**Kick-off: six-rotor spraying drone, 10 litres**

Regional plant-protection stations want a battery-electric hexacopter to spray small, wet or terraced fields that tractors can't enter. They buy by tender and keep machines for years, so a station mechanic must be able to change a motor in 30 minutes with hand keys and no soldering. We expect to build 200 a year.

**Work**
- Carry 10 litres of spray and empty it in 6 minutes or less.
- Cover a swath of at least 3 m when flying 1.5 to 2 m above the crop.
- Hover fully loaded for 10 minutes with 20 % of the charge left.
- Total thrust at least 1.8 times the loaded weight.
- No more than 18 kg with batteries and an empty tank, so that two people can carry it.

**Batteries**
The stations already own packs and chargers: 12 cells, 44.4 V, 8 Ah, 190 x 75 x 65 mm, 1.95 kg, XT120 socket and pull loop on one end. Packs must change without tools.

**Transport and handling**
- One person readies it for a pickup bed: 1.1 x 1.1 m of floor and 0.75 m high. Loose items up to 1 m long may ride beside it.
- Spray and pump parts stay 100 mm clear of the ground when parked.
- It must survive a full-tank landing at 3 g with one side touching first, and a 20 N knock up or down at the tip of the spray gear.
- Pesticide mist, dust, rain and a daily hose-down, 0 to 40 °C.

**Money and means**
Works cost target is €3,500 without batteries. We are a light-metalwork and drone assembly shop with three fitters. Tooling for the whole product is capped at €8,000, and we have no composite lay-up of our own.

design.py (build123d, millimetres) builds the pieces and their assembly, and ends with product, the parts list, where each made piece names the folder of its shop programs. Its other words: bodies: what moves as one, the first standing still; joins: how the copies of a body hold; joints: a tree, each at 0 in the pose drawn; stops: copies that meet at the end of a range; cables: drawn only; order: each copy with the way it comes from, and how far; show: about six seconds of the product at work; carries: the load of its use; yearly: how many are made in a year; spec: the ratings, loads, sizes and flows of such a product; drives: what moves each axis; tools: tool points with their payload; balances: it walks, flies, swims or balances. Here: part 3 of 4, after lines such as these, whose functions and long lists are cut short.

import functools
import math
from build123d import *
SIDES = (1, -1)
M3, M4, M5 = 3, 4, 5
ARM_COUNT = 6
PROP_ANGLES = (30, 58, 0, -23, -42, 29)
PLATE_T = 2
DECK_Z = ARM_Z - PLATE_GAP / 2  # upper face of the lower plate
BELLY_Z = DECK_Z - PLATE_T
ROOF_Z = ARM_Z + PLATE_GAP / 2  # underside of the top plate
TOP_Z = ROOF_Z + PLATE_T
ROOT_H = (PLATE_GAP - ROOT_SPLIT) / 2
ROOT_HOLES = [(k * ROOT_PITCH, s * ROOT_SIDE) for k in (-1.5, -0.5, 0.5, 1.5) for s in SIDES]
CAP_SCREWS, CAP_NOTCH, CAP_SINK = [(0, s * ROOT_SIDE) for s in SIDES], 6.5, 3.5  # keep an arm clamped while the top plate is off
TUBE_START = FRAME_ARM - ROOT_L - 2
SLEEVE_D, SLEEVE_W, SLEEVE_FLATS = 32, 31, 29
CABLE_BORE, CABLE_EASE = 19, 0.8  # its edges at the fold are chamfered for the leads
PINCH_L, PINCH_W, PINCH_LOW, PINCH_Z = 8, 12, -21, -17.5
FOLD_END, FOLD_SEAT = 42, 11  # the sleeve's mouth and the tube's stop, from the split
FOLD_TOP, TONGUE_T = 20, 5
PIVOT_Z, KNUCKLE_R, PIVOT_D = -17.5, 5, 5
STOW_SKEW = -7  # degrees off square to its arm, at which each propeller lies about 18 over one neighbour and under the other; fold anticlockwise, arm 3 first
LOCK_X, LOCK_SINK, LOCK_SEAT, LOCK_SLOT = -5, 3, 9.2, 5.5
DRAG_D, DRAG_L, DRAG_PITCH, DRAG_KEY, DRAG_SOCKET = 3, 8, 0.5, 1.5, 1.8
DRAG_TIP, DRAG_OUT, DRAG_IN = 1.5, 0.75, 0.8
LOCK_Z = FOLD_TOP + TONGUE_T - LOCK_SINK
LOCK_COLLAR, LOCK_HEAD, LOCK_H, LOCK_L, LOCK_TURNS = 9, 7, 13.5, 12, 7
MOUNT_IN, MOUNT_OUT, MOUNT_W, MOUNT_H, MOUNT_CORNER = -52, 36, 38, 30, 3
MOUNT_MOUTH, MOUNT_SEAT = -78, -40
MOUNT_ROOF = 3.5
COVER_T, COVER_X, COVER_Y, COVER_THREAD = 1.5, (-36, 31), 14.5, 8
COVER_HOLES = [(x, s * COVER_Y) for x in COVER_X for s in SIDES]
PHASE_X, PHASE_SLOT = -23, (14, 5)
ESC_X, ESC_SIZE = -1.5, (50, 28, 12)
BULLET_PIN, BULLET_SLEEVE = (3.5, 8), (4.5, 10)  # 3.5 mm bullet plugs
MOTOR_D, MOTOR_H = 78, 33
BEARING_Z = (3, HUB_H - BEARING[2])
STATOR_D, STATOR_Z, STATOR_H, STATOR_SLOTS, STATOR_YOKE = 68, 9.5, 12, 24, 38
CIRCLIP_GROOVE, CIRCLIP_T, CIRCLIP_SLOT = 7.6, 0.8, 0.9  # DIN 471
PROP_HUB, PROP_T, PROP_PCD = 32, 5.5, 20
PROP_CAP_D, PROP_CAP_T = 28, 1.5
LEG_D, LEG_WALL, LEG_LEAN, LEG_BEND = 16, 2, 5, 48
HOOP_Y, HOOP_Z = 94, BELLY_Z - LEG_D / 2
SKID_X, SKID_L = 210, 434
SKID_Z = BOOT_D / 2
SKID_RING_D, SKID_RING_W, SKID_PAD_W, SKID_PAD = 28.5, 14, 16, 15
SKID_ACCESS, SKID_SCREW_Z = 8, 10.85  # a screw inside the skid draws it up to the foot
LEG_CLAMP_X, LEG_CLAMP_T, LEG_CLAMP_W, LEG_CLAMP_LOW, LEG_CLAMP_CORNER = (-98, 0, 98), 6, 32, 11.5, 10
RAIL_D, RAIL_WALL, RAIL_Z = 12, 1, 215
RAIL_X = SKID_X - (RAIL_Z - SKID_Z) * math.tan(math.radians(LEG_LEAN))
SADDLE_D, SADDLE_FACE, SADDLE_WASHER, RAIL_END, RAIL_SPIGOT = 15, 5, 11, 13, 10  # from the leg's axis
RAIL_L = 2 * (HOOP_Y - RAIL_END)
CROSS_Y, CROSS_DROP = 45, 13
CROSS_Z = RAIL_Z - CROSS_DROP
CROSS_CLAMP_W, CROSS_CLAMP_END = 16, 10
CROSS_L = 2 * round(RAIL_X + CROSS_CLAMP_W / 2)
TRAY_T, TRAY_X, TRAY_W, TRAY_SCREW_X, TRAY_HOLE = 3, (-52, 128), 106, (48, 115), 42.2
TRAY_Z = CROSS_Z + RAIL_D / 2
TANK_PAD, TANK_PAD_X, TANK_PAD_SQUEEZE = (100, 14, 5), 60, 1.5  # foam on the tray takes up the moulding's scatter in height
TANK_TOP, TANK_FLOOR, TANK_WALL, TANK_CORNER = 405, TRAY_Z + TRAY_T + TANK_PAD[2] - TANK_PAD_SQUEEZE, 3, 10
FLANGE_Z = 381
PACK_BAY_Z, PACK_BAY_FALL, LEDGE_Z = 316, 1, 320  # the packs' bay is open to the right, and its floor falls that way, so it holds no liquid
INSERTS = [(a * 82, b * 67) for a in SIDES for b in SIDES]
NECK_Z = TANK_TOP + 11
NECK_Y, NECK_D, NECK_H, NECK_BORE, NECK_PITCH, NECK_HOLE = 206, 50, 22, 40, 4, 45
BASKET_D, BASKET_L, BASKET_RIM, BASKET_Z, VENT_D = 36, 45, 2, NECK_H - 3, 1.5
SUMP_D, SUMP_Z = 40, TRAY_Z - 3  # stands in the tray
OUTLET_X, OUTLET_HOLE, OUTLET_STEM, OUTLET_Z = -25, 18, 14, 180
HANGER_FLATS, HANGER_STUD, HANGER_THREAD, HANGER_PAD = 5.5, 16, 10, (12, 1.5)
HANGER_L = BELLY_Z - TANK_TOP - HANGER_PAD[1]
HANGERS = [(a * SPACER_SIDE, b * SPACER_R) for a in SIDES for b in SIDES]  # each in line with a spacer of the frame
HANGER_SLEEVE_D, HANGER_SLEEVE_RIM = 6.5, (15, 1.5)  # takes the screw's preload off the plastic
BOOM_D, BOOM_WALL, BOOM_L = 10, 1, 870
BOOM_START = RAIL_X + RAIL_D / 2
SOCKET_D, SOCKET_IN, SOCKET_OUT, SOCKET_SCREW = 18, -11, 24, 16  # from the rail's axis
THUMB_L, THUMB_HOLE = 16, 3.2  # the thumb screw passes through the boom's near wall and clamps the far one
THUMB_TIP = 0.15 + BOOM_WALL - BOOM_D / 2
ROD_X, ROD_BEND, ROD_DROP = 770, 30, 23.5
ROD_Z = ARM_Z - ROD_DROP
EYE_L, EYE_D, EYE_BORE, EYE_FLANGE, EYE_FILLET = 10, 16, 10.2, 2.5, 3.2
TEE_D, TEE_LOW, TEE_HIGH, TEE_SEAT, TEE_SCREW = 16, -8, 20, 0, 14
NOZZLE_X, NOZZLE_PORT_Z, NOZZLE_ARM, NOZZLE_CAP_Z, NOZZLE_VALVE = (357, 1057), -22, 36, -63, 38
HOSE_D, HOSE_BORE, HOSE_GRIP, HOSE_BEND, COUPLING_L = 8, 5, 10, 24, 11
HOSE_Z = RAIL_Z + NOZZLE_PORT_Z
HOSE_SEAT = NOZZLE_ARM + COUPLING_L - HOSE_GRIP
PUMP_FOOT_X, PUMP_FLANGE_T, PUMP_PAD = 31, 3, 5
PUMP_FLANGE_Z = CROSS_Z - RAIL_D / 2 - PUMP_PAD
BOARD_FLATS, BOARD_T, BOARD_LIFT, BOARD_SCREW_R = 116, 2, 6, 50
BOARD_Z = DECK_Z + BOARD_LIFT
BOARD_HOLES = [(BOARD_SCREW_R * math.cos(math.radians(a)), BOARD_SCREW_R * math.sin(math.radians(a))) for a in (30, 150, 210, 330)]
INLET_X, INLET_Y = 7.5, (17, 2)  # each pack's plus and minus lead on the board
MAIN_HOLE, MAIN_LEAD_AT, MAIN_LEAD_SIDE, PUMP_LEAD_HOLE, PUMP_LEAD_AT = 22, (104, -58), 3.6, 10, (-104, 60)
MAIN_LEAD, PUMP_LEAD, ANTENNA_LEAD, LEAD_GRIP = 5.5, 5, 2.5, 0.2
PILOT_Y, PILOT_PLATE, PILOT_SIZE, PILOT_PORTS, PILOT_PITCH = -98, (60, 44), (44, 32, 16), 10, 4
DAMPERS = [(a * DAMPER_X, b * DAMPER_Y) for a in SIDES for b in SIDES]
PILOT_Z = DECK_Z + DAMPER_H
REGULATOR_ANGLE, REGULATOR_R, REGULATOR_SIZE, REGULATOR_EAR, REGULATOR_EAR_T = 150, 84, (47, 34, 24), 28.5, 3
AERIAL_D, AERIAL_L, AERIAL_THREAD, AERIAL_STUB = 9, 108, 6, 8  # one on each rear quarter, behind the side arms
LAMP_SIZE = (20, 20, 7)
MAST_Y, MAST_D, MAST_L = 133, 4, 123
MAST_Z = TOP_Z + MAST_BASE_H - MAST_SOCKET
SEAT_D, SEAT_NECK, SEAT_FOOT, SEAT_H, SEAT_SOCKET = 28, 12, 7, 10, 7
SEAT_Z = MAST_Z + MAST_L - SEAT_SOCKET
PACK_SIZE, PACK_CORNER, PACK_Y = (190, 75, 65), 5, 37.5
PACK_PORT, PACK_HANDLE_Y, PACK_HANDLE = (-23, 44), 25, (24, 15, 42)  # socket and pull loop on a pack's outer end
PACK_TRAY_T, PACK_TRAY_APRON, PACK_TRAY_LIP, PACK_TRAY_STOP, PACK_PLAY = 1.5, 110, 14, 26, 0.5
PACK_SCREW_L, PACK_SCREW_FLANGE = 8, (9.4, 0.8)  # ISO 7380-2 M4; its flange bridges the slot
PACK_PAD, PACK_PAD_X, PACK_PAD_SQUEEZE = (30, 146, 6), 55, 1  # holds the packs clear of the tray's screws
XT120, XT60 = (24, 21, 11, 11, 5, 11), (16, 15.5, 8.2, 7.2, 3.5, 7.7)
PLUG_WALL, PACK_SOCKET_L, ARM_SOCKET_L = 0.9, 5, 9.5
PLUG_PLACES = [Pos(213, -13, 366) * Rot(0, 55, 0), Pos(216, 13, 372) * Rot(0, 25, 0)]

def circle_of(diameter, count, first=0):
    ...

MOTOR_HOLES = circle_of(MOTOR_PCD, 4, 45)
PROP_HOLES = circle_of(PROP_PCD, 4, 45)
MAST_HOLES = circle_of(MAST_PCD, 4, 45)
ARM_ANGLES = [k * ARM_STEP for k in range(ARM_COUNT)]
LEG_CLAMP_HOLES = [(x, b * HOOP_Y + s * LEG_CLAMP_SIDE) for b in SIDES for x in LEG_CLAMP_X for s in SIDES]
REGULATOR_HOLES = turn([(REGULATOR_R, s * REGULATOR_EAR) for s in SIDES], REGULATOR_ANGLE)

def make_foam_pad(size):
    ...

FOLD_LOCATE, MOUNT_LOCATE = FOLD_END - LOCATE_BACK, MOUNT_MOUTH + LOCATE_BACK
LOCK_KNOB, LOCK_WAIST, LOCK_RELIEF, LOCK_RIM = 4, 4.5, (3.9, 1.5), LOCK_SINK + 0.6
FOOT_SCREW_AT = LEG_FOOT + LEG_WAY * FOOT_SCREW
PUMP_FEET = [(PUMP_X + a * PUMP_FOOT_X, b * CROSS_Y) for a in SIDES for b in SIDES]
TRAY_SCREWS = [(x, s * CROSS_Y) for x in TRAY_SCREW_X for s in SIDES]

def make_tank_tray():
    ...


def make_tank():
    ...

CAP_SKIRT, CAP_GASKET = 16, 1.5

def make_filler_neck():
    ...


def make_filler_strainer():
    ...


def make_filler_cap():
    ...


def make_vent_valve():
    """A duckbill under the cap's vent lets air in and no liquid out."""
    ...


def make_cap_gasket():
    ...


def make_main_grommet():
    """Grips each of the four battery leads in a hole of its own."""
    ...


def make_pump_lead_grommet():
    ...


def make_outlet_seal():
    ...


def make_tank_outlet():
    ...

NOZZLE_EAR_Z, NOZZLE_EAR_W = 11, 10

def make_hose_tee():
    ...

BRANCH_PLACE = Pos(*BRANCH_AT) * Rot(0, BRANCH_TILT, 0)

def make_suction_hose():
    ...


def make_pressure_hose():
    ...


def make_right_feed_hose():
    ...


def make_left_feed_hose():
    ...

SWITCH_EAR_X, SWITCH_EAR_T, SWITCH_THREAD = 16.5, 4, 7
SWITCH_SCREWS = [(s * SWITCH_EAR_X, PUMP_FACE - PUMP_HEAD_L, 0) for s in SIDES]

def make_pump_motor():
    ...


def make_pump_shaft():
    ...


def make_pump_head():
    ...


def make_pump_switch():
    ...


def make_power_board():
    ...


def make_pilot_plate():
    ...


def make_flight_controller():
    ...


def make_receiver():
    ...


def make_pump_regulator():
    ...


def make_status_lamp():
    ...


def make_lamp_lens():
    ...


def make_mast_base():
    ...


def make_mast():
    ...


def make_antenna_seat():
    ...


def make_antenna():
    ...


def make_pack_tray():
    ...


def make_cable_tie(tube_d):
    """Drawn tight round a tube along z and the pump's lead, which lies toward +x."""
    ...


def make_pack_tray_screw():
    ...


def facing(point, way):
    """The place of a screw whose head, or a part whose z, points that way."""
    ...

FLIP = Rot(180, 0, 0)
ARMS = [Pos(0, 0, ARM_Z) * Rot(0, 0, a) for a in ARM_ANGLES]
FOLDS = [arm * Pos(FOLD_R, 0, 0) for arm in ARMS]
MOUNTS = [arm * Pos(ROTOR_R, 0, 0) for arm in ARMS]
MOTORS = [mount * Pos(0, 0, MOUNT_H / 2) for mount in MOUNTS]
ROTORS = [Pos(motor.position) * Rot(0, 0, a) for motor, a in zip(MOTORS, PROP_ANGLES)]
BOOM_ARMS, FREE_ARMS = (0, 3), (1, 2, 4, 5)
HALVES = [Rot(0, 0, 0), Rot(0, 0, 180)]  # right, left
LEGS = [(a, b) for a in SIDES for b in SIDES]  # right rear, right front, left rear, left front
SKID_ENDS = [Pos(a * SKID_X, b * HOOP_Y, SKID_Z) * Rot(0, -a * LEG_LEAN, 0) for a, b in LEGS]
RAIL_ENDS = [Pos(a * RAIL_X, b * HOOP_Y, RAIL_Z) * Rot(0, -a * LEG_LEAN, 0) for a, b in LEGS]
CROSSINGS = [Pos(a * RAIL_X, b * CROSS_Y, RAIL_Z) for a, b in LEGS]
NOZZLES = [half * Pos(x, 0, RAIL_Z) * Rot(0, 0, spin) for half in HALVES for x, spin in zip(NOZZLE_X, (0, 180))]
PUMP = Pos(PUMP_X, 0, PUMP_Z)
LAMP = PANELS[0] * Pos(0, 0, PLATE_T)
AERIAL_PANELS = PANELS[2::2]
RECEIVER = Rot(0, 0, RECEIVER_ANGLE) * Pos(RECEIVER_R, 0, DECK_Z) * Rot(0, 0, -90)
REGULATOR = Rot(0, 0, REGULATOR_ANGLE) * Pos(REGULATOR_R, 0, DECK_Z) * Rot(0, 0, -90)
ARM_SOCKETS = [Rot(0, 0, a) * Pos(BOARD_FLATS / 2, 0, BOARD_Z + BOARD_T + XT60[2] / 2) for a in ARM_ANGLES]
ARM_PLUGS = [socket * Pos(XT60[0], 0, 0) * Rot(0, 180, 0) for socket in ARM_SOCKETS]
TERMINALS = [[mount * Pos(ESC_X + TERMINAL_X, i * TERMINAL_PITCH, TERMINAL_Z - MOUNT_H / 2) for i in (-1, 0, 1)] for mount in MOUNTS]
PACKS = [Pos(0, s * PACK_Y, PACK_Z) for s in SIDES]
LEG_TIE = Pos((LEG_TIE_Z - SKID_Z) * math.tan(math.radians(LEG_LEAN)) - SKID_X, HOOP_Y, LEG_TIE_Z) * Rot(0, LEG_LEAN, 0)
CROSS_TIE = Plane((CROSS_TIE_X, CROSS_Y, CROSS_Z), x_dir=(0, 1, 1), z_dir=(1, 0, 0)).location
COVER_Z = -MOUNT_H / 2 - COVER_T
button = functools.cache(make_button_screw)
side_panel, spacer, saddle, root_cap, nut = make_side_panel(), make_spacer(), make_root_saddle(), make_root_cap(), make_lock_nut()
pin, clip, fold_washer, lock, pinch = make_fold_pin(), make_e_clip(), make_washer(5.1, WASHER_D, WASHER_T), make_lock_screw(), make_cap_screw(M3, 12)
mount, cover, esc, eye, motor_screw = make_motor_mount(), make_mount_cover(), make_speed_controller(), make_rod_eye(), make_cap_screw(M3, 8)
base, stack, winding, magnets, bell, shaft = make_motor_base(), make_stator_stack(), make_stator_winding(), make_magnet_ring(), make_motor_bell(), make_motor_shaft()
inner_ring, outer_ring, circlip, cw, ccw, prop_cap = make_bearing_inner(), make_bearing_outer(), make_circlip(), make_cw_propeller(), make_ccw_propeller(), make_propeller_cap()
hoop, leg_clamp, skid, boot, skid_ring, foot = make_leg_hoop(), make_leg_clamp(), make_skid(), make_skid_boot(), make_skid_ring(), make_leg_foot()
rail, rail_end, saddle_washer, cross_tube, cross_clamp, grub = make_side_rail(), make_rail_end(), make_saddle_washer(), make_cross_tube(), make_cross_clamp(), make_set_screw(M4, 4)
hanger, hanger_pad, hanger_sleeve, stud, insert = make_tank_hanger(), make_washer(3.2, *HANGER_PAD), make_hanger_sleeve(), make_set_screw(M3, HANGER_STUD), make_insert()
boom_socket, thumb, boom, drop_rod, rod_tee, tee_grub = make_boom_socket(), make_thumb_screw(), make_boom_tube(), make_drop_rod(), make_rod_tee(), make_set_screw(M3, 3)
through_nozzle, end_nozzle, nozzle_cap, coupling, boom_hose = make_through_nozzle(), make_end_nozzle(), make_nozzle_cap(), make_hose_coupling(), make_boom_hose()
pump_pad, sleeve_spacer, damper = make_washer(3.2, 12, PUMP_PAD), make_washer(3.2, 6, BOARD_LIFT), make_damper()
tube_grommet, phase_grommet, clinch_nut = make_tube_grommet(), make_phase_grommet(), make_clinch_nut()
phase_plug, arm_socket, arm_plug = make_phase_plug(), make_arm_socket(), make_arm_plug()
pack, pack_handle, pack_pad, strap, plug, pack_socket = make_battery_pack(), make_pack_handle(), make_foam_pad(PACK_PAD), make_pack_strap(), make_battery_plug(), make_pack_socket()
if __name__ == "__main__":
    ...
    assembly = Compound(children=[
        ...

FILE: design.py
        *[place * facing((MOUNT_MOUTH + PINCH_L / 2, -PINCH_W / 2, PINCH_Z), (0, -1, 0)) * pinch for place in MOUNTS],  # Mount pinch screw
        *[place * facing((MOUNT_LOCATE, -SLEEVE_W / 2, 0), (0, -1, 0)) * button(M3, 4) for place in MOUNTS],  # Mount locating screw
        *[place * Pos(0, 0, COVER_Z) * cover for place in MOUNTS],  # Mount cover
        *[place * Pos(ESC_X, 0, -MOUNT_H / 2) * esc for place in MOUNTS],  # Speed controller
        *[place * Rot(0, 90, 0) * phase_plug for row in TERMINALS for place in row],  # Phase plug
        *[MOUNTS[k] * Pos(x, y, COVER_Z) * FLIP * button(M3, 8) for k in FREE_ARMS for x, y in COVER_HOLES],  # Cover screw
        *[MOUNTS[k] * Pos(x - EYE_L / 2, 0, -ROD_DROP) * Plane.YZ.location * eye for k in BOOM_ARMS for x in COVER_X],  # Rod eye
        *[MOUNTS[k] * Pos(x, y, COVER_Z - EYE_FLANGE) * FLIP * button(M3, 10) for k in BOOM_ARMS for x, y in COVER_HOLES],  # Eye screw
        *[motor * base for motor in MOTORS],  # Motor base
        *[motor * Pos(x, y, -MOUNT_ROOF) * FLIP * motor_screw for motor in MOTORS for x, y in MOTOR_HOLES],  # Motor screw
        *[motor * Pos(PHASE_X, 0, 0) * phase_grommet for motor in MOTORS],  # Phase grommet
        *[motor * Pos(0, 0, STATOR_Z) * stack for motor in MOTORS],  # Stator stack
        *[motor * Pos(0, 0, STATOR_Z) * winding for motor in MOTORS],  # Stator winding
        *[motor * Pos(0, 0, z) * outer_ring for motor in MOTORS for z in BEARING_Z],  # Bearing outer ring
        *[rotor * Pos(0, 0, z) * inner_ring for rotor in ROTORS for z in BEARING_Z],  # Bearing inner ring
        *[rotor * shaft for rotor in ROTORS],  # Motor shaft
        *[rotor * Pos(0, 0, BEARING_Z[0] - CIRCLIP_T) * circlip for rotor in ROTORS],  # Shaft circlip
        *[rotor * bell for rotor in ROTORS],  # Motor bell
        *[rotor * magnets for rotor in ROTORS],  # Magnet ring
        *[rotor * Pos(0, 0, MOTOR_H) * cw for rotor in ROTORS[0::2]],  # CW propeller
        *[rotor * Pos(0, 0, MOTOR_H) * ccw for rotor in ROTORS[1::2]],  # CCW propeller
        *[rotor * Pos(0, 0, MOTOR_H + PROP_T) * prop_cap for rotor in ROTORS],  # Propeller cap
        *[rotor * Pos(x, y, MOTOR_H + PROP_T + PROP_CAP_T) * button(M3, 12) for rotor in ROTORS for x, y in PROP_HOLES],  # Propeller screw
        *[half * Pos(0, -HOOP_Y, 0) * hoop for half in HALVES],  # Leg hoop
        *[Pos(x - LEG_CLAMP_T / 2, b * HOOP_Y, HOOP_Z) * Plane.YZ.location * leg_clamp for b in SIDES for x in LEG_CLAMP_X],  # Leg clamp
        *[Pos(x, y, DECK_Z) * button(M3, 10) for x, y in LEG_CLAMP_HOLES],  # Leg clamp screw
        *[Pos(a * SKID_X, -SKID_L / 2, SKID_Z) * Rot(0, -a * LEG_LEAN, 0) * Rot(0, 0, 90) * skid for a in SIDES],  # Skid
        *[facing((a * SKID_X, b * SKID_L / 2, SKID_Z), (0, b, 0)) * boot for a, b in LEGS],  # Skid boot
        *[place * Pos(0, SKID_RING_W / 2, 0) * Rot(90, 0, 0) * skid_ring for place in SKID_ENDS],  # Skid ring
        *[place * Pos(0, 0, SKID_PAD) * foot for place in SKID_ENDS],  # Leg foot

        *[place * Pos(0, 0, SKID_SCREW_Z) * FLIP * button(M4, 12) for place in SKID_ENDS],  # Skid screw
        *[facing((a * FOOT_SCREW_AT.X, b * (HOOP_Y - LEG_D / 2), FOOT_SCREW_AT.Z), (0, -b, 0)) * button(M3, 10) for a, b in LEGS],  # Foot screw
        *[Pos(a * RAIL_X, -RAIL_L / 2, RAIL_Z) * Rot(0, 0, 90) * rail for a in SIDES],  # Side rail
        *[place * Rot(90 * b, 0, 0) * rail_end for place, (a, b) in zip(RAIL_ENDS, LEGS)],  # Rail end
        *[place * Rot(-90 * b, 0, 0) * saddle_washer for place, (a, b) in zip(RAIL_ENDS, LEGS)],  # Saddle washer
        *[place * Rot(-90 * b, 0, 0) * Pos(0, 0, SADDLE_WASHER) * button(M4, 30) for place, (a, b) in zip(RAIL_ENDS, LEGS)],  # Rail screw
        *[place * cross_clamp for place in CROSSINGS],  # Cross clamp
        *[place * Pos(0, 0, CROSS_CLAMP_END) * grub for place in CROSSINGS],  # Rail set screw
        *[place * Pos(0, 0, -CROSS_DROP - CROSS_CLAMP_END) * FLIP * grub for place in CROSSINGS],  # Cross set screw
        *[Pos(-CROSS_L / 2, b * CROSS_Y, CROSS_Z) * cross_tube for b in SIDES],  # Cross tube
        Pos(0, 0, TRAY_Z) * make_tank_tray(),  # Tank tray-1
        *[Pos(x, y, CROSS_Z - RAIL_D / 2) * FLIP * button(M3, 16) for x, y in TRAY_SCREWS],  # Tray screw
        Pos(TANK_PAD_X, 0, TRAY_Z + TRAY_T) * make_foam_pad(TANK_PAD),  # Tank pad-1
        make_tank(),  # Tank-1
        Pos(0, NECK_Y, NECK_Z) * make_filler_neck(),  # Filler neck-1
        Pos(0, NECK_Y, NECK_Z + NECK_H) * make_filler_cap(),  # Filler cap-1
        Pos(0, NECK_Y, NECK_Z + NECK_H) * make_cap_gasket(),  # Cap gasket-1
        Pos(0, NECK_Y, NECK_Z + NECK_H) * make_vent_valve(),  # Vent valve-1
        Pos(0, NECK_Y, NECK_Z + BASKET_Z) * make_filler_strainer(),  # Filler strainer-1
        Pos(OUTLET_X, 0, SUMP_Z) * make_outlet_seal(),  # Outlet seal-1
        Pos(OUTLET_X, 0, SUMP_Z) * make_tank_outlet(),  # Tank outlet-1
        *[Pos(x, y, BELLY_Z - HANGER_L) * Rot(0, 0, 30) * hanger for x, y in HANGERS],  # Tank hanger
        *[Pos(x, y, TANK_TOP) * hanger_pad for x, y in HANGERS],  # Hanger pad
        *[Pos(x, y, BELLY_Z + (PLATE_T - HANGER_STUD) / 2) * FLIP * stud for x, y in HANGERS],  # Hanger stud
        *[Pos(x, y, FLANGE_Z) * hanger_sleeve for x, y in HANGERS],  # Hanger sleeve
        *[Pos(x, y, FLANGE_Z - HANGER_SLEEVE_RIM[1]) * FLIP * button(M3, 35) for x, y in HANGERS],  # Hanger screw
        *[Pos(a * RAIL_X, 0, RAIL_Z) * Rot(0, 90 * a, 0) * boom_socket for a in SIDES],  # Boom socket
        *[facing((a * (RAIL_X - RAIL_D / 2 - 4), 0, RAIL_Z), (-a, 0, 0)) * grub for a in SIDES],  # Socket set screw
        *[facing((a * (RAIL_X + SOCKET_SCREW), THUMB_TIP + THUMB_L, RAIL_Z), (0, 1, 0)) * thumb for a in SIDES],  # Boom thumb screw
        *[Pos(a * BOOM_START, 0, RAIL_Z) * Rot(0, 90 - 90 * a, 0) * boom for a in SIDES],  # Boom tube
        *[half * Pos(ROD_X, 0, ROD_Z) * drop_rod for half in HALVES],  # Drop rod
        *[Pos(a * ROD_X, 0, RAIL_Z) * rod_tee for a in SIDES],  # Rod tee
        *[facing((a * ROD_X, -BOOM_D / 2 - 4, RAIL_Z + TEE_SCREW), (0, -1, 0)) * button(M3, 4) for a in SIDES],  # Rod screw
        *[Pos(a * ROD_X, 0, RAIL_Z + TEE_LOW) * FLIP * tee_grub for a in SIDES],  # Tee set screw
        *[place * through_nozzle for place in NOZZLES[0::2]],  # Through nozzle
        *[place * end_nozzle for place in NOZZLES[1::2]],  # End nozzle
        *[place * Pos(0, 0, NOZZLE_CAP_Z) * nozzle_cap for place in NOZZLES],  # Nozzle cap
        *[place * facing((0, -NOZZLE_EAR_W / 2, NOZZLE_EAR_Z + 1), (0, -1, 0)) * button(M3, 10) for place in NOZZLES],  # Nozzle screw
        *[place * facing((s * NOZZLE_ARM, 0, NOZZLE_PORT_Z), (s, 0, 0)) * coupling for k, place in enumerate(NOZZLES) for s in SIDES[:2 - k % 2]],  # Hose coupling
        *[half * Pos(NOZZLE_X[0] + HOSE_SEAT, 0, HOSE_Z) * boom_hose for half in HALVES],  # Boom hose
        PUMP * make_pump_motor(),  # Pump motor-1
        PUMP * make_pump_shaft(),  # Pump shaft-1
        PUMP * make_pump_head(),  # Pump head-1
        PUMP * make_pump_switch(),  # Pump switch-1
        *[PUMP * facing(at, (0, -1, 0)) * Pos(0, 0, SWITCH_EAR_T) * button(M3, 10) for at in SWITCH_SCREWS],  # Switch screw
        *[Pos(x, y, PUMP_FLANGE_Z) * pump_pad for x, y in PUMP_FEET],  # Pump foot
        *[Pos(x, y, CROSS_Z + RAIL_D / 2) * button(M3, 25) for x, y in PUMP_FEET],  # Pump screw
        *[Pos(x, y, PUMP_FLANGE_Z - PUMP_FLANGE_T) * FLIP * nut for x, y in PUMP_FEET],  # Pump nut
        make_suction_hose(),  # Suction hose-1
        make_pressure_hose(),  # Pressure hose-1
        BRANCH_PLACE * make_hose_tee(),  # Hose tee-1
        make_right_feed_hose(),  # Right feed hose-1
        make_left_feed_hose(),  # Left feed hose-1
        Pos(0, 0, BOARD_Z) * make_power_board(),  # Power board-1
        *[place * arm_socket for place in ARM_SOCKETS],  # Arm socket
        *[place * arm_plug for place in ARM_PLUGS],  # Arm plug
        *[Pos(x, y, DECK_Z) * sleeve_spacer for x, y in BOARD_HOLES],  # Board spacer
        *[Pos(x, y, BOARD_Z + BOARD_T) * button(M3, 16) for x, y in BOARD_HOLES],  # Board screw
        *[Pos(x, y, BELLY_Z) * FLIP * nut for x, y in BOARD_HOLES],  # Board nut
        Pos(*MAIN_LEAD_AT, BELLY_Z) * make_main_grommet(),  # Main grommet-1
        Pos(*PUMP_LEAD_AT, BELLY_Z) * make_pump_lead_grommet(),  # Pump lead grommet-1
        LEG_TIE * make_cable_tie(LEG_D),  # Leg tie-1
        CROSS_TIE * make_cable_tie(RAIL_D),  # Cross tie-1
        *[Pos(x, y + PILOT_Y, DECK_Z) * damper for x, y in DAMPERS],  # Damper
        Pos(0, PILOT_Y, PILOT_Z) * make_pilot_plate(),  # Pilot plate-1
        Pos(0, PILOT_Y, PILOT_Z + PLATE_T) * make_flight_controller(),  # Flight controller-1
        RECEIVER * make_receiver(),  # Receiver-1
        REGULATOR * make_pump_regulator(),  # Pump regulator-1
        *[Pos(x, y, DECK_Z + REGULATOR_EAR_T) * button(M3, 10) for x, y in REGULATOR_HOLES],  # Regulator screw
        *[Pos(x, y, BELLY_Z) * FLIP * nut for x, y in REGULATOR_HOLES],  # Regulator nut
        LAMP * make_status_lamp(),  # Status lamp-1
        LAMP * Pos(0, 0, LAMP_SIZE[2]) * make_lamp_lens(),  # Lamp lens-1
        Pos(0, MAST_Y, TOP_Z) * make_mast_base(),  # Mast base-1
        *[Pos(x, y + MAST_Y, ROOF_Z) * FLIP * button(M3, 5) for x, y in MAST_HOLES],  # Mast screw
        Pos(0, MAST_Y, MAST_Z) * make_mast(),  # Mast-1
        Pos(0, MAST_Y, SEAT_Z) * make_antenna_seat(),  # Antenna seat-1
        Pos(0, MAST_Y, SEAT_Z + SEAT_H) * make_antenna(),  # Antenna-1
        *[Pos(x, y, LEDGE_Z) * insert for x, y in INSERTS],  # Tank insert
        Pos(0, 0, LEDGE_Z) * make_pack_tray(),  # Pack tray-1
        *[Pos(x, y, LEDGE_Z + PACK_TRAY_T) * make_pack_tray_screw() for x, y in INSERTS],  # Pack tray screw
        *[Pos(s * PACK_PAD_X, 0, LEDGE_Z + PACK_TRAY_T) * pack_pad for s in SIDES],  # Pack pad
        *[place * pack for place in PACKS],  # Battery pack
        *[place * Pos(PACK_SIZE[0] / 2, PACK_HANDLE_Y, PACK_SIZE[2] / 2) * pack_handle for place in PACKS],  # Pack handle
        *[place * Pos(PACK_SIZE[0] / 2 + PACK_SOCKET_L, *PACK_PORT) * Rot(90, 0, 0) * pack_socket for place in PACKS],  # Pack socket
        *[Pos(0, s * PACK_Y, LEDGE_Z) * strap for s in SIDES],  # Pack strap
        *[place * plug for place in PLUG_PLACES],  # Battery plug
    ])


# ---------------------------------------------------------------- product

def made(name, material, finish, **more):
    return {name: {"folder": name.lower().replace(" ", "_"), "material": material, "finish": finish, **more}}


def bought(name, what, material, finish, grams, **more):
    return {name: {"bought": what, "material": material, "finish": finish, "grams": grams, **more}}


def standard(what, *names, finish="stainless steel"):
    return {name: {"bought": what, "finish": finish} for name in names}


def thread(male, d, pitch, start, end):
    return {"male": male, "d": d, "pitch": pitch, "from": list(start), "to": list(end)}


def copies(name, count, first=0):
    return [f"{name}-{first + k + 1}" for k in range(count)]


def of(k, *names, each=1):
    """The copies of these pieces that belong to the k-th arm, leg or side."""
    return [copy for name in names for copy in copies(name, each, k * each)]


def way(place, local):
    return [round(v, 5) for v in (place * Pos(*local)).position - place.position]


def spot(place, local=(0, 0, 0)):
    return [round(v, 3) for v in (place * Pos(*local)).position]


def put(names, direction=None, travel=0):
    return {"put": [names] if isinstance(names, str) else names, **({"from": list(direction), "travel": travel} if direction else {})}


def group(name, *steps):
    return {"group": name, "steps": list(steps)}


ABOVE, BELOW = (0, 0, 1), (0, 0, -1)
ALLOY, BENDING_ALLOY, SHEET, STAINLESS = "aluminium 6061-T6", "aluminium 6061-T4", "aluminium 5052-H32", "stainless steel 303"
PIN_STEEL = "stainless steel 420"
STRONG_ALLOY = "aluminium 7075-T6"
FRAME_ALLOY = ALLOY
LAMINATE = "phenolic laminate"
BLACK, RED, BRIGHT, CARBON = "black anodised", "red anodised", "aluminium", "#232428 plastic"
MOTOR_KIT = "frameless outrunner motor 68 x 12, 24 slots, 28 magnets, 170 KV, 52 V, 45 A, 2.5 N m"
NOZZLE_UNIT = "flat-fan nozzle 110-015 with strainer, anti-drip valve, boom clamp and 8 mm push-in ports"
PUMP_UNIT = "DC motor 12 V 45 W with diaphragm pump, 4 l/min, 3.5 bar, 8 mm push-in ports"
HOSE = "polyurethane hose 8 x 5, 8 bar"
CAP_UNIT, LAMP_UNIT = "tank cap 50 x 4 with gasket and one-way vent valve", "status lamp module 5 V 0.5 W"
PACK_UNIT = "lithium polymer pack 12S 44.4 V 8 Ah 25C in a hard case, with protection, soft start, thermistor, pull loop and XT120 socket"
TIE, DRAG_UNIT = "cable tie 3.6 x 140, nylon, 180 N", "set screw with nylon tip M3 x 8, socket 1.5"
NOZZLE_THREAD = [thread(False, M3, 0.5, (0, 0.75, NOZZLE_EAR_Z + 1), (0, NOZZLE_EAR_W / 2, NOZZLE_EAR_Z + 1))]

PIECES = {
    **made("Lower plate", FRAME_ALLOY, BLACK), **made("Top plate", FRAME_ALLOY, BLACK), **made("Hatch", SHEET, BLACK), **made("Front panel", LAMINATE, CARBON), **made("Side panel", LAMINATE, CARBON),
    **made("Aerial panel", LAMINATE, CARBON, folder="front_panel"), **made("Hatch gasket", "foam", "black foam"), **made("Spacer", ALLOY, BLACK), **made("Root cap", ALLOY, BLACK),
    **made("Root saddle", ALLOY, BLACK, threads=[thread(False, M3, 0.5, (x, y, 0), (x, y, ROOT_H)) for x, y in ROOT_HOLES + CAP_SCREWS]),
    **made("Inner tube", FRAME_ALLOY, BLACK), **made("Outer tube", FRAME_ALLOY, BLACK),
    **made("Fold fork", ALLOY, BLACK, threads=[thread(False, M5, 0.8, (LOCK_X, 0, FOLD_TOP), (LOCK_X, 0, CABLE_BORE / 2))]), **made("Fold socket", ALLOY, BLACK),
    **made("Fold pin", PIN_STEEL, "stainless steel"),
    **made("Lock screw", PIN_STEEL, "stainless steel", threads=[thread(True, M5, 0.8, (0, 0, -LOCK_RELIEF[1]), (0, 0, -LOCK_L))]),
    **made("Motor mount", ALLOY, BLACK), **made("Mount cover", SHEET, BLACK), **made("Rod eye", ALLOY, BRIGHT),
    **made("Motor base", ALLOY, BLACK), **made("Motor bell", ALLOY, BLACK), **made("Motor shaft", STAINLESS, "stainless steel"), **made("Propeller cap", SHEET, BLACK),
    **made("Leg hoop", ALLOY, BRIGHT), **made("Leg clamp", ALLOY, BLACK), **made("Skid", FRAME_ALLOY, "dark grey anodised"),
    **made("Skid ring", ALLOY, BLACK), **made("Leg foot", ALLOY, RED),
    **made("Side rail", FRAME_ALLOY, BLACK), **made("Rail end", ALLOY, RED), **made("Saddle washer", ALLOY, RED),
    **made("Cross tube", ALLOY, BRIGHT), **made("Cross clamp", ALLOY, BLACK), **made("Tank tray", SHEET, BLACK),
    **made("Tank", "HDPE", "#e4e8dc plastic"),
    **made("Tank hanger", ALLOY, RED), **made("Hanger sleeve", ALLOY, BRIGHT), **made("Pack tray", SHEET, BLACK),
    **made("Boom socket", ALLOY, RED), **made("Boom tube", ALLOY, BRIGHT), **made("Drop rod", BENDING_ALLOY, BRIGHT), **made("Rod tee", ALLOY, BRIGHT),
    **made("Power board", "FR4", "green"), **made("Pilot plate", LAMINATE, CARBON),
    **made("Mast base", ALLOY, BLACK), **made("Mast", STRONG_ALLOY, BRIGHT), **made("Antenna seat", ALLOY, BLACK),
    **standard("ISO7380 M3x4", "Fork locating screw", "Socket locating screw", "Mount locating screw", "Rod screw"),
    **standard("ISO7380 M3x5", "Mast screw"), **standard("CLINCH M3", "Clinch nut"),
    **standard("ISO7380 M3x8", "Lower spacer screw", "Upper spacer screw", "Saddle screw", "Cover screw", "Hatch screw"),
    **standard("ISO7380 M3x10", "Eye screw", "Leg clamp screw", "Foot screw", "Nozzle screw", "Regulator screw", "Switch screw"),
    **standard("ISO7380 M3x12", "Propeller screw"), **standard("ISO7380 M3x16", "Tray screw", "Board screw"), **standard("ISO7380 M3x25", "Pump screw"),
    **standard("ISO7380 M3x30", "Root screw"), **standard("ISO7380 M3x35", "Hanger screw"), **standard("ISO7380 M4x12", "Skid screw"), **standard("ISO7380 M4x30", "Rail screw"),
    **standard("ISO4762 M3x8", "Motor screw"), **standard("ISO4762 M3x12", "Fork pinch screw", "Socket pinch screw", "Mount pinch screw"),
    **standard("ISO4762 M3x25", "Cap screw"), **standard("ISO2338 3x8", "Root dowel"), **standard("ISO4026 M3x16", "Hanger stud"),
    **bought("Pack tray screw", "flanged button head screw ISO 7380-2 M4 x 8, stainless A2", "stainless steel 304", "stainless steel", 1.4, threads=[thread(True, M4, 0.7, (0, 0, 0), (0, 0, -PACK_SCREW_L))]),
    **standard("INSERT M4x8", "Tank insert", finish="brass"), **standard("ISO4035 M6x0.75", "Aerial nut"),
    **standard("ISO4026 M4x4", "Rail set screw", "Cross set screw", "Socket set screw"), **standard("ISO4026 M3x3", "Tee set screw"),
    **standard("ISO10511 M3", "Pump nut", "Board nut", "Regulator nut"), **standard("DIN6799 4", "Fold clip"),
    **bought("Fold washer", "friction washer 5.1 x 10 x 1.5, polyurethane 90 Shore A", "TPU", "black rubber", 0.1),
    **bought("Drag screw", DRAG_UNIT, "steel, 45H", "black steel", 0.28, threads=[thread(True, DRAG_D, DRAG_PITCH, (0, 0, DRAG_OUT), (0, 0, DRAG_L))]),
    **bought("Drag tip", DRAG_UNIT, "pa66", "white nylon", 0.003),
    **standard("BEARING 698", "Bearing outer ring", "Bearing inner ring", finish="steel"),
    **bought("Shaft circlip", "shaft circlip DIN 471 8 x 0.8, groove 7.6 x 0.9", "spring steel", "blackened spring steel", 0.24, flexible=True),
    **bought("Stator stack", MOTOR_KIT, "laminated silicon steel", "steel", 135), **bought("Stator winding", MOTOR_KIT, "copper, varnished", "copper", 85),
    **bought("Magnet ring", MOTOR_KIT, "steel ring with neodymium magnets", "#18181a paint", 112),
    **bought("CW propeller", "carbon propeller 23.6 x 8, clockwise", "carbon fibre", "#34363b plastic", 72),
    **bought("CCW propeller", "carbon propeller 23.6 x 8, anticlockwise", "carbon fibre", "#34363b plastic", 72),
    **bought("Speed controller", "brushless speed controller, field-oriented, 52 V 60 A, potted, on thermal tape", "aluminium", "#3a3d44 paint", 55),
    **bought("Skid boot", "rubber end sleeve for 25 mm tube, 105 long", "rubber EPDM", "black rubber", 22),
    **bought("Filler neck", "spin-weld tank neck 50 x 4, bore 40", "HDPE", "white plastic", 20, threads=[thread(True, NECK_D, NECK_PITCH, (0, 0, NECK_H - CAP_SKIRT - 2), (0, 0, NECK_H))]),
    **bought("Filler cap", CAP_UNIT, "PP", "white plastic", 18, threads=[thread(False, NECK_D, NECK_PITCH, (0, 0, -CAP_SKIRT), (0, 0, 0))]),
    **bought("Cap gasket", CAP_UNIT, "rubber EPDM", "black rubber", 2), **bought("Vent valve", CAP_UNIT, "rubber EPDM", "black rubber", 0.2),
    **bought("Filler strainer", "strainer basket for a 40 mm neck, 45 deep, 30 mesh", "PP", "white plastic", 5),
    **bought("Outlet seal", "tank grommet 18 x 14, 3 mm wall", "rubber EPDM", "black rubber", 1.5),
    **bought("Tank outlet", "tank elbow 14 with 50 mesh strainer and 8 mm push-in port", "PP", "black plastic", 12),
    **bought("Hanger pad", "aluminium washer 3.2 x 12 x 1.5, anodised", "aluminium", BLACK, 0.4),
    **bought("Tank pad", "self-adhesive closed-cell foam pad 100 x 14 x 5", "foam", "black foam", 0.8),
    **bought("Bay seal", "self-adhesive closed-cell foam pad 38 x 16 x 6", "foam", "black foam", 0.5),
    **bought("Boom thumb screw", "knurled thumb screw M3 x 16, with collar, head 12 x 7.5, with locking patch", STAINLESS, "stainless steel", 4, threads=[thread(True, M3, 0.5, (0, 0, 0), (0, 0, -THUMB_L))]),
    **bought("Through nozzle", NOZZLE_UNIT, "PP", "black plastic", 32, threads=NOZZLE_THREAD), **bought("End nozzle", NOZZLE_UNIT, "PP", "black plastic", 30, threads=NOZZLE_THREAD),
    **bought("Nozzle cap", NOZZLE_UNIT, "acetal (POM)", "#12934f plastic", 6), **bought("Hose coupling", NOZZLE_UNIT, "brass", "nickel", 5),
    **bought("Hose tee", "push-in tee for 8 mm hose, 10 bar", "PBT", "black plastic", 9),
    **{name: {"bought": HOSE, "material": "TPU", "finish": "clear", "grams": grams, "tube": HOSE_D}
       for name, grams in (("Boom hose", 23), ("Suction hose", 11), ("Pressure hose", 5), ("Right feed hose", 21), ("Left feed hose", 7))},
    **bought("Pump motor", PUMP_UNIT, "steel", "black paint", 230), **bought("Pump shaft", PUMP_UNIT, "steel", "steel", 110),
    **bought("Pump head", PUMP_UNIT, "PP", "white plastic", 40, threads=[thread(False, M3, 0.5, (x, y, z), (x, y + SWITCH_THREAD, z)) for x, y, z in SWITCH_SCREWS]),
    **bought("Pump switch", PUMP_UNIT, "PA6", "black plastic", 20),
    **bought("Pump foot", "rubber spacer 3.2 x 12 x 5", "rubber EPDM", "black rubber", 0.6),
    **bought("Board spacer", "round spacer M3 x 6, bore 3.2, outside 6, nylon", "PA6", "white plastic", 0.14),
    **bought("Main grommet", "strain-relief grommet for a 22 mm hole, four 5.5 mm leads, 2 mm panel", "rubber", "black rubber", 2.4),
    **bought("Antenna grommet", "rubber grommet for a 6 mm hole, 2.5 mm lead, 2 mm panel", "rubber", "black rubber", 0.2),
    **bought("Pump lead grommet", "strain-relief grommet for a 10 mm hole, 5 mm lead, 2 mm panel", "rubber", "black rubber", 0.6),
    **bought("Tube grommet", "strain-relief plug grommet for a 22 mm bore, grips 7.6 mm", "rubber EPDM", "black rubber", 3),
    **bought("Phase grommet", "oval rubber grommet 14 x 5, 8 mm panel", "silicone", "black rubber", 0.4),
    **bought("Damper", "rubber damping ball 10 x 9 for 5 mm holes", "silicone", "#2f6fc0 rubber", 0.7),
    **bought("Flight controller", "multirotor flight controller with gyroscopes, accelerometers and barometer, 5 V 1.5 W", "ABS", "#d9731f plastic", 27),
    **bought("Receiver", "radio receiver 2.4 GHz, two aerial sockets, serial output, 5 V 0.3 W", "ABS", "black plastic", 10),
    **bought("Aerial", "whip aerial 2.4 GHz, sealed M6 x 0.75 bulkhead, coaxial lead with plug", "ABS", "black plastic", 9, threads=[thread(True, AERIAL_THREAD, 0.75, (0, 0, 0), (0, 0, -AERIAL_STUB))]),
    **bought("Pump regulator", "pump regulator 15 to 60 V in, 12 V 6 A out, potted", "ABS", "black plastic", 72),
    **bought("Status lamp", LAMP_UNIT, "PC", "#e08a1e plastic", 5), **bought("Lamp lens", LAMP_UNIT, "PC", "white plastic", 0.1),
    **bought("Antenna", "satellite receiver with compass, 5 V 0.4 W", "ASA", "white plastic", 18),
    **bought("Battery pack", PACK_UNIT, "lithium polymer", "#2b2f36 plastic", 1950), **bought("Pack socket", PACK_UNIT, "PA6", "#f0c020 plastic", 9),
    **bought("Pack handle", PACK_UNIT, "fabric", "black fabric", 2),
    **bought("Pack pad", "self-adhesive anti-slip foam pad 146 x 30 x 6", "foam", "black foam", 3.7),
    **bought("Pack strap", "hook-and-loop battery strap 25 x 600", "fabric", "black fabric", 15),
    **bought("Battery plug", "XT120 plug, 60 A, 120 A peak", "PA6", "#f0c020 plastic", 9),
    **bought("Arm socket", "XT60PW-F board socket, 30 A, 60 A peak", "PA6", "#f0c020 plastic", 4), **bought("Arm plug", "XT60 plug, 30 A, 60 A peak", "PA6", "#f0c020 plastic", 3.5),
    **bought("Phase plug", "3.5 mm bullet plug with sleeve, 60 A peak", "brass", "black plastic", 0.9),
    **bought("Leg tie", TIE, "PA6", "black plastic", 0.5, flexible=True), **bought("Cross tie", TIE, "PA6", "white plastic", 0.5, flexible=True),
}


def propeller_of(k):
    return f"{'CCW' if k % 2 else 'CW'} propeller-{k // 2 + 1}"


def cover_fixings(k):
    if k in BOOM_ARMS:
        return of(BOOM_ARMS.index(k), "Rod eye", each=2), of(BOOM_ARMS.index(k), "Eye screw", each=4)
    return [], of(FREE_ARMS.index(k), "Cover screw", each=4)


def nozzle_units(side):
    """The inner and the outer nozzle of a boom half: body, cap and couplings."""
    caps, ports = of(side, "Nozzle cap", each=2), of(side, "Hose coupling", each=3)
    return of(side, "Through nozzle") + caps[:1] + ports[:2], of(side, "End nozzle") + caps[1:] + ports[2:]


# Screws without a lock nut are set with threadlocker; the lock and thumb screws, which are worked daily, run against nylon instead
SIDE_NAMES = ("right", "left")
BODIES, JOINS, JOINTS, STOPS, DRIVES = {"frame": []}, [], [], [], []
STOWED = [(a + 90 - p + 90) % 180 - 90 + STOW_SKEW for a, p in zip(ARM_ANGLES, PROP_ANGLES)]  # turns each propeller across its arm, for folding
BOOM_OUT, THUMB_CLEAR, THUMB_OUT, LOCK_OUT = 520, 19, 27, 13  # millimetres until the boom is free; turns until the thumb screw is out of the boom, and until each screw is out

for side, name in enumerate(SIDE_NAMES):
    n, out = side + 1, SIDES[side]
    BODIES[f"{name} boom"] = [*of(side, "Boom tube", "Drop rod", "Rod tee", "Rod screw", "Tee set screw", "Boom hose"), *of(side, "Nozzle screw", each=2), *sum(nozzle_units(side), [])]
    BODIES[f"{name} boom screw"] = of(side, "Boom thumb screw")
    JOINTS += [{"name": f"{name} boom screw", "type": "screw", "on": "frame", "moves": f"{name} boom screw", "at": [out * (RAIL_X + SOCKET_SCREW), 0, RAIL_Z], "axis": [0, 1, 0], "pitch": 0.5, "range": [0, 360 * THUMB_OUT], "comes_out": True},
               {"name": f"{name} boom", "type": "slide", "on": "frame", "moves": f"{name} boom", "at": [out * BOOM_START, 0, RAIL_Z], "axis": [out, 0, 0], "range": [0, BOOM_OUT], "comes_out": True,
                "after": {f"{name} boom screw": 360 * THUMB_CLEAR}, "holds_by": [f"Boom thumb screw-{n}", f"Boom tube-{n}"]}]  # the feed hose is let out of its push-in port first
    STOPS += [{"joint": f"{name} boom", "at": 0, "between": [f"Boom tube-{n}", f"Side rail-{n}"]}]
    JOINS += [[f"{body}-{n}", f"Boom tube-{n}", "clamp"] for body in ("Through nozzle", "End nozzle")]
    JOINS += [[f"Boom hose-{n}", port, "press"] for port in of(side, "Hose coupling", each=3)[0::2]]  # the ports' collets grip the hose
    JOINS += [[end, f"Side rail-{n}", "glue"] for end in of(side, "Rail end", each=2)]
    JOINS += [[boot, f"Skid-{n}", "press"] for boot in of(side, "Skid boot", each=2)]
    JOINS += [[f"Pack pad-{n}", "Pack tray-1", "glue"], [f"Pack strap-{n}", f"Battery pack-{n}", "tie"], [f"Pack strap-{n}", "Pack tray-1", "tie"]]

for k, fold in enumerate(FOLDS):
    n = k + 1
    BODIES[f"arm {n}"] = [*of(k, "Fold socket", "Socket pinch screw", "Socket locating screw", "Outer tube", "Motor mount", "Mount pinch screw", "Mount locating screw", "Mount cover",
                              "Speed controller", "Motor base", "Phase grommet", "Stator stack", "Stator winding"), *of(k, "Motor screw", each=4), *of(k, "Bearing outer ring", each=2),
                          *of(k, "Phase plug", each=3), *sum(cover_fixings(k), [])]
    BODIES[f"rotor {n}"] = [*of(k, "Motor shaft", "Shaft circlip", "Motor bell", "Magnet ring", "Propeller cap"), propeller_of(k), *of(k, "Bearing inner ring", each=2), *of(k, "Propeller screw", each=4)]
    BODIES[f"lock {n}"] = of(k, "Lock screw")
    boom_off = {f"{SIDE_NAMES[BOOM_ARMS.index(k)]} boom{part}": value for part, value in ((" screw", 360 * THUMB_CLEAR), ("", BOOM_OUT))} if k in BOOM_ARMS else {}
    JOINTS += [{"name": f"lock {n}", "type": "screw", "on": "frame", "moves": f"lock {n}", "at": spot(fold, (LOCK_X, 0, LOCK_Z)), "axis": ABOVE, "pitch": 0.8, "range": [0, 360 * LOCK_OUT], "comes_out": True},
               {"name": f"fold {n}", "type": "hinge", "on": "frame", "moves": f"arm {n}", "at": spot(fold, (0, 0, PIVOT_Z)), "axis": way(fold, (0, 1, 0)), "range": [0, 90],
                "after": {**boom_off, f"lock {n}": 360 * LOCK_TURNS, f"rotor {n}": STOWED[k]}, "holds_by": [f"Lock screw-{n}", f"Fold socket-{n}"]},
               {"name": f"rotor {n}", "type": "hinge", "on": f"arm {n}", "moves": f"rotor {n}", "at": spot(MOTORS[k]), "axis": ABOVE}]
    STOPS += [{"joint": f"fold {n}", "at": angle, "between": [f"Fold socket-{n}", f"Fold fork-{n}"]} for angle in (0, 90)]
    DRIVES += [{"joint": f"rotor {n}", "by": [f"Stator stack-{n}", f"Magnet ring-{n}"], "rated": 1.3, "peak": 2.5, "speed": 36000}]
    JOINS += [[f"{a}-{n}", f"{b}-{n}", how] for a, b, how in (
        ("Inner tube", "Root saddle", "clamp"), ("Inner tube", "Root cap", "clamp"), ("Inner tube", "Fold fork", "clamp"), ("Outer tube", "Fold socket", "clamp"), ("Outer tube", "Motor mount", "clamp"),
        ("Fold clip", "Fold pin", "snap"), ("Shaft circlip", "Motor shaft", "snap"), ("Stator stack", "Motor base", "glue"),
        ("Speed controller", "Mount cover", "glue"),  # thermal tape
        ("Magnet ring", "Motor bell", "glue"), ("Motor shaft", "Motor bell", "press"), ("Tube grommet", "Inner tube", "press"), ("Root dowel", "Root saddle", "press"),
        ("Arm plug", "Arm socket", "press"))]  # sprung contacts
    JOINS += [[f"Arm socket-{n}", "Power board-1", "solder"]] + [[plug, f"Speed controller-{n}", "press"] for plug in of(k, "Phase plug", each=3)]
    JOINS += [[seal, f"Root saddle-{n}", "glue"] for seal in of(k, "Bay seal", each=2)]
    JOINS += [[ring, f"Motor base-{n}", "press"] for ring in of(k, "Bearing outer ring", each=2)] + [[ring, f"Motor shaft-{n}", "press"] for ring in of(k, "Bearing inner ring", each=2)]  # the shaft's seats are j5, drawn at the nominal size

BODIES["pump shaft"] = ["Pump shaft-1"]
JOINTS += [{"name": "pump", "type": "hinge", "on": "frame", "moves": "pump shaft", "at": spot(PUMP), "axis": [0, 1, 0]}]
DRIVES += [{"joint": "pump", "by": ["Pump motor-1", "Pump shaft-1"], "rated": 0.1, "peak": 0.25, "speed": 18000}]
JOINS += [[f"{a}-1", f"{b}-1", how] for a, b, how in (
    ("Filler neck", "Tank", "weld"),  # spin-welded
    ("Outlet seal", "Tank", "snap"), ("Tank outlet", "Outlet seal", "press"),
    ("Suction hose", "Tank outlet", "press"), ("Suction hose", "Pump head", "press"), ("Pressure hose", "Pump head", "press"),
    ("Pressure hose", "Hose tee", "press"), ("Right feed hose", "Hose tee", "press"), ("Left feed hose", "Hose tee", "press"),  # all six are push-in collets
    ("Main grommet", "Lower plate", "snap"), ("Pump lead grommet", "Lower plate", "snap"), ("Antenna grommet", "Top plate", "snap"),
    ("Flight controller", "Pilot plate", "glue"), ("Receiver", "Lower plate", "glue"), ("Status lamp", "Front panel", "glue"), ("Antenna", "Antenna seat", "glue"),  # double-sided foam tape
    ("Mast", "Mast base", "glue"), ("Antenna seat", "Mast", "glue"), ("Hatch gasket", "Hatch", "glue"), ("Tank pad", "Tank tray", "glue"))]
JOINS += [[insert, "Tank-1", "press"] for insert in copies("Tank insert", 4)]  # heat-set
JOINS += [["Leg tie-1", "Leg hoop-2", "tie"], ["Cross tie-1", "Cross tube-1", "tie"]]
JOINS += [[nut, "Top plate-1", "press"] for nut in copies("Clinch nut", ARM_COUNT)]
JOINS += [[damper, plate, "snap"] for damper in copies("Damper", 4) for plate in ("Lower plate-1", "Pilot plate-1")]

def arm_steps(k):
    n, out, across = k + 1, way(ARMS[k], (1, 0, 0)), way(ARMS[k], (0, 1, 0))
    back, near = [-v for v in out], [-v for v in across]
    (outer_low, outer_high), (inner_low, inner_high), (eyes, screws) = of(k, "Bearing outer ring", each=2), of(k, "Bearing inner ring", each=2), cover_fixings(k)
    return [
        group(f"bell {n}", put(of(k, "Motor bell")), put(of(k, "Motor shaft"), ABOVE, 40), put(of(k, "Magnet ring"), BELOW, 30)),
        group(f"motor {n}", put(of(k, "Motor base")), put([outer_high, inner_high], ABOVE, 15), put(of(k, "Stator stack", "Stator winding"), ABOVE, 25),
              put(f"@bell {n}", ABOVE, 30),  # a tube anvil, piloted in the empty lower seat, backs the upper inner ring and guides the shaft
              put([outer_low, inner_low], BELOW, 15),  # pressed on both rings at once, with the base screwed to the fixture and the shaft's head backed
              put(of(k, "Shaft circlip"), BELOW, 10)),
        group(f"lid {n}", put(of(k, "Mount cover")), put(of(k, "Speed controller"), ABOVE, 10), put(of(k, "Phase plug", each=3), back, 9)),
        group(f"outer arm {n}", put(of(k, "Motor mount")), put(f"@motor {n}", ABOVE, 10), put(of(k, "Motor screw", each=4) + of(k, "Phase grommet"), BELOW, 40), put(of(k, "Outer tube"), back, 45),
              put(of(k, "Fold socket"), back, 40), put(of(k, "Mount locating screw", "Socket locating screw", "Mount pinch screw", "Socket pinch screw"), near, 30),
              put(f"@lid {n}", BELOW, 25), *([put(eyes, BELOW, 10)] if eyes else []), put(screws, BELOW, 20)),
        group(f"whole arm {n}", put(of(k, "Fold fork")), put(of(k, "Inner tube"), back, 40), put(of(k, "Tube grommet"), back, 15), put(of(k, "Fork locating screw", "Fork pinch screw"), across, 30),
              put(f"@outer arm {n}", out, 20), put(of(k, "Fold washer", each=2), BELOW, 15), put(of(k, "Fold pin"), near, 35), put(of(k, "Fold clip"), BELOW, 10), put(of(k, "Lock screw"), ABOVE, 15),
              put(of(k, "Drag screw", "Drag tip"), across, 15))]


def side_steps(side):
    name, out = SIDE_NAMES[side], (SIDES[side], 0, 0)
    inward, rear, front = (-SIDES[side], 0, 0), (0, 1, 0), (0, -1, 0)
    clamps, ends, rings, boots, screws = (of(side, piece, each=2) for piece in ("Cross clamp", "Rail end", "Skid ring", "Skid boot", "Nozzle screw"))
    inner, outer = nozzle_units(side)
    return [
        group(f"{name} rail", put(of(side, "Side rail")), put(of(side, "Boom socket"), rear, 100), put(of(side, "Socket set screw"), inward, 10), put(clamps[:1], rear, 50), put(clamps[1:], front, 50),
              put(of(side, "Rail set screw", each=2), ABOVE, 10), put(ends[:1], rear, 15), put(ends[1:], front, 15)),
        group(f"{name} skid", put(of(side, "Skid")), put(rings[:1], rear, 140), put(rings[1:], front, 140), put(of(side, "Leg foot", each=2), way(SKID_ENDS[2 * side], ABOVE), 10),
              put(of(side, "Skid screw", each=2), way(SKID_ENDS[2 * side], BELOW), 45), put(boots[:1], rear, 110), put(boots[1:], front, 110)),
        group(f"{name} boom half", put(of(side, "Boom tube")), put(inner, inward, 220), put(of(side, "Rod tee"), out, 320), put(of(side, "Drop rod"), ABOVE, 20),
              put(of(side, "Rod screw"), front, 10), put(of(side, "Tee set screw"), BELOW, 8), put(of(side, "Boom hose"), out, 20), put(outer, out, 30),
              put(screws[:1], way(NOZZLES[2 * side], front), 15), put(screws[1:], way(NOZZLES[2 * side + 1], front), 15)),
        group(f"aerial panel {side + 1}", put(of(side, "Aerial panel")), put(of(side, "Aerial"), way(AERIAL_PANELS[side], ABOVE), 10), put(of(side, "Aerial nut"), way(AERIAL_PANELS[side], BELOW), 10))]


def threaded(*names):  # hoses are bent into place by hand
    return [{"put": [name], "in_place": "threaded"} for name in names]


def tied(*names):
    return [{"put": [name], "in_place": "tied"} for name in names]


ORDER = [
    *[step for k in range(ARM_COUNT) for step in arm_steps(k)], *side_steps(0), *side_steps(1),
    group("tank", put("Tank-1"), put("Outlet seal-1", BELOW, 10), put("Filler neck-1", ABOVE, 10), put("Filler strainer-1", ABOVE, 50), put(["Filler cap-1", "Cap gasket-1", "Vent valve-1"], ABOVE, 25),
          put(copies("Tank insert", 4), ABOVE, 90), put("Pack tray-1", ABOVE, 90), put(copies("Pack tray screw", 4) + copies("Pack pad", 2), ABOVE, 95)),
    group("board", put("Power board-1"), put(copies("Arm socket", ARM_COUNT), ABOVE, 10)),
    group("hatch", put("Hatch-1"), put("Hatch gasket-1", BELOW, 10)),
    group("deck", put("Lower plate-1"), put(copies("Root saddle", 6) + copies("Spacer", 12), ABOVE, 10), put(copies("Saddle screw", 24) + copies("Lower spacer screw", 8) + copies("Hanger stud", 4), BELOW, 15),
          put(copies("Tank hanger", 4) + ["Main grommet-1", "Pump lead grommet-1"], BELOW, 15), put(copies("Damper", 4) + copies("Root dowel", ARM_COUNT), ABOVE, 20),
          put(copies("Board spacer", 4), ABOVE, 10), put("@board", ABOVE, 40), put(copies("Board screw", 4), ABOVE, 20), put(copies("Board nut", 4), BELOW, 10),
          put(["Pump regulator-1", "Receiver-1"], ABOVE, 40), put(copies("Regulator screw", 2), ABOVE, 30), put(copies("Regulator nut", 2), BELOW, 10)),
    group("lamp panel", put("Front panel-1"), put(["Status lamp-1", "Lamp lens-1"], (0, -1, 0), 10)),
    group("roof", put("Top plate-1"), put(copies("Clinch nut", ARM_COUNT) + ["Antenna grommet-1"], BELOW, 10), put("Mast base-1", ABOVE, 10), put(copies("Mast screw", 4), BELOW, 10), put("Mast-1", ABOVE, 20), put("Antenna seat-1", ABOVE, 15), put("Antenna-1", ABOVE, 10)),
    put("Tank tray-1"), put(copies("Cross tube", 2), BELOW, 10), put(copies("Tray screw", 4), BELOW, 20),
    put(copies("Pump foot", 4), BELOW, 10), put(["Pump motor-1", "Pump shaft-1", "Pump head-1", "Pump switch-1"], BELOW, 20), put(copies("Pump screw", 4), ABOVE, 30), put(copies("Pump nut", 4), BELOW, 50),
    put(copies("Switch screw", 2), (0, -1, 0), 25),
    put("@right rail", (1, 0, 0), 30), put("@left rail", (-1, 0, 0), 30), put(copies("Cross set screw", 4), BELOW, 10),
    put("Tank pad-1", ABOVE, 10), put("@tank", ABOVE, 30), put("Tank outlet-1", BELOW, 80),
    put("Leg hoop-1", (0, -1, 0), 200), put("Leg hoop-2", (0, 1, 0), 200),
    *[put(copies(piece, 4)[first::2], (0, b, 0), 35) for piece in ("Saddle washer", "Rail screw") for first, b in enumerate(SIDES)],
    *[put(f"@{name} skid", way(SKID_ENDS[2 * side], BELOW), 30) for side, name in enumerate(SIDE_NAMES)],
    *[put(copies("Foot screw", 4)[first::2], (0, -b, 0), 15) for first, b in enumerate(SIDES)],
    *[{"put": [f"Leg clamp-{3 * row + i + 1}"], "path": [[70, 0, 0]] * (i == 1) + [[0, 0, -20], [0, -b * HOOP_Y, 0], [0, 0, 60]]} for row, b in enumerate(SIDES) for i in (1, 0, 2)],
    put(copies("Hanger pad", 4), ABOVE, 70), put("@deck", ABOVE, 30), put(copies("Leg clamp screw", 12), ABOVE, 45),
    put(copies("Hanger sleeve", 4), BELOW, 180), put(copies("Hanger screw", 4), BELOW, 220),
    put("Pilot plate-1", ABOVE, 40), put("Flight controller-1", ABOVE, 40),
    *[put(f"@whole arm {k + 1}", ABOVE, 40) for k in range(ARM_COUNT)], put(copies("Root cap", 6), ABOVE, 30), put(copies("Cap screw", 12), ABOVE, 30),
    *[put(of(k, "Arm plug"), way(ARMS[k], (1, 0, 0)), 9) for k in range(ARM_COUNT)],
    put(copies("Side panel", 3), ABOVE, 45), *[put(panel, ABOVE, 45) for panel in ("@lamp panel", "@aerial panel 1", "@aerial panel 2")], put(copies("Bay seal", 12), ABOVE, 45),
    put("@roof", ABOVE, 20), put(copies("Root screw", 48) + copies("Upper spacer screw", 12), ABOVE, 35),
    put("@hatch", ABOVE, 10), put(copies("Hatch screw", ARM_COUNT), ABOVE, 10),
    *[put(f"@{name} boom half", (SIDES[side], 0, 0), 100) for side, name in enumerate(SIDE_NAMES)], put(copies("Boom thumb screw", 2), (0, 1, 0), 20), *tied("Leg tie-1", "Cross tie-1"),
    *threaded("Suction hose-1", "Pressure hose-1"), put("Hose tee-1", (0, -1, 0), 30), *threaded("Right feed hose-1", "Left feed hose-1"),
    put([propeller_of(k) for k in range(ARM_COUNT)], ABOVE, 20), put(copies("Propeller cap", 6), ABOVE, 20), put(copies("Propeller screw", 24), ABOVE, 20),
    *[put(of(side, "Battery pack", "Pack socket", "Pack handle"), (1, 0, 0), 300) for side in range(2)], *tied(*copies("Pack strap", 2)), put(copies("Battery plug", 2), (1, 0, 0), 40),
]


def lead(d, colour, *through):
    return {"d": d, "finish": f"{colour} rubber", "through": [[body, spot(place, point), way(place, heading)] for body, place, point, heading in through]}


WORLD, OUTWARD = Location(), (1, 0, 0)
BOARD_TOP = BOARD_Z + BOARD_T
PILOT_PORT_Z, PILOT_REAR, PILOT_FRONT = PILOT_Z + PLATE_T + PILOT_SIZE[2] / 2, PILOT_Y + PILOT_SIZE[1] / 2 - 0.5, PILOT_Y - PILOT_SIZE[1] / 2 + 0.5
ESC_END = ESC_X - ESC_SIZE[0] / 2
COIL_R, COIL_PITCH, COIL_TURNS, COIL_START = 8.5, 81, 3, 50
RING_ROAD, RING_ROAD_Z = 74, 496  # signal leads run round the board, above the power leads


def on_frame(point, heading):
    return "frame", WORLD, point, heading


def down_the_arm(k, y, z, gripped, phase):
    """Through the grommet, both tubes and the fold to the speed controller; a loose coil in the outer tube gives the fold 48 mm of slack.
    A braided sleeve covers the three leads across the fold"""
    arm, lean = f"arm {k + 1}", 2 * math.pi * COIL_R / COIL_PITCH
    ring = circle_of(2 * COIL_R, 4, phase)
    coil = [(arm, FOLDS[k], (COIL_START + i * COIL_PITCH / 4, u, v), (1, -lean * v / COIL_R, lean * u / COIL_R)) for i in range(4 * COIL_TURNS + 1) for u, v in [ring[i % 4]]]
    return [("frame", ARMS[k], (TUBE_START, *gripped), OUTWARD), ("frame", FOLDS[k], (-FOLD_SEAT, y, z), OUTWARD), (arm, FOLDS[k], (FOLD_SEAT, y, z), OUTWARD), *coil,
            (arm, MOUNTS[k], (MOUNT_SEAT, y, z), OUTWARD), (arm, MOUNTS[k], (ESC_END, y, -5.5), OUTWARD)]


def round_the_board(port, angles, hand, radius):
    """From one of the flight controller's rear sockets, counted from its middle, along the ring road."""
    return [on_frame((port * PILOT_PITCH, PILOT_REAR, PILOT_PORT_Z), (0, 1, 0))] + [("frame", Rot(0, 0, a), (radius, 0, RING_ROAD_Z), (0, hand, 0)) for a in angles]


def signal_lead(k):
    hand = 1 if k in (5, 0, 1) else -1
    rank = {5: 0, 0: 1, 1: 2, 4: 0, 3: 1, 2: 2}[k]
    angles = [-90 + hand * (22 + 30 * i) for i in range(2 * rank + 1)]
    return lead(2, "white", *round_the_board(hand * (4.5 - rank), angles, hand, RING_ROAD - 2.5 * rank), *down_the_arm(k, 0, -1, (0, 2.3), 90))


def main_lead(pack, pole):
    """From the board over the deck, down through its grommet, and out over the packs' bay to a plug."""
    a, b = -SIDES[pack], SIDES[pole]
    pad, (x, y) = (a * INLET_X, INLET_Y[pole]), (MAIN_LEAD_AT[0] + a * MAIN_LEAD_SIDE, MAIN_LEAD_AT[1] + b * MAIN_LEAD_SIDE)
    return lead(MAIN_LEAD, ("#7a2a20", "black")[pole], on_frame((*pad, BOARD_TOP), ABOVE), on_frame((pad[0] + 16, pad[1] - 9, BOARD_TOP + 17), (2, -1, 0)), on_frame((x - 22, y + 11, BOARD_TOP + 16), (2, -1, 0)),
                on_frame((x, y, BELLY_Z + 1), BELOW), on_frame((122 + 2 * a, y + 8 + 3 * a, 436 + 2 * a), (1, 0.3, -0.8)), on_frame((170, 9 * a + 4 * b - 22, 402 + 2 * a), (1, 0.4, -0.6)),
                ("frame", PLUG_PLACES[pack], (0, b * XT120[3] / 2, 0), OUTWARD))


def phase_lead(k, i, colour):
    """From its plug along the controller, with a bight that lets the cover down, and up through the mount's roof."""
    arm, y = f"arm {k + 1}", 3.5 * (i - 1)
    return lead(2.5, colour, (arm, TERMINALS[k][i], (-BULLET_SLEEVE[1], 0, 0), (-1, 0, 0)), (arm, MOUNTS[k], (PHASE_X + 9, y + 7, 3), (-1, 0, 0)),
                (arm, MOTORS[k], (PHASE_X, y, -MOUNT_ROOF), ABOVE), (arm, MOTORS[k], (PHASE_X, y, STATOR_Z - 3.3), ABOVE))
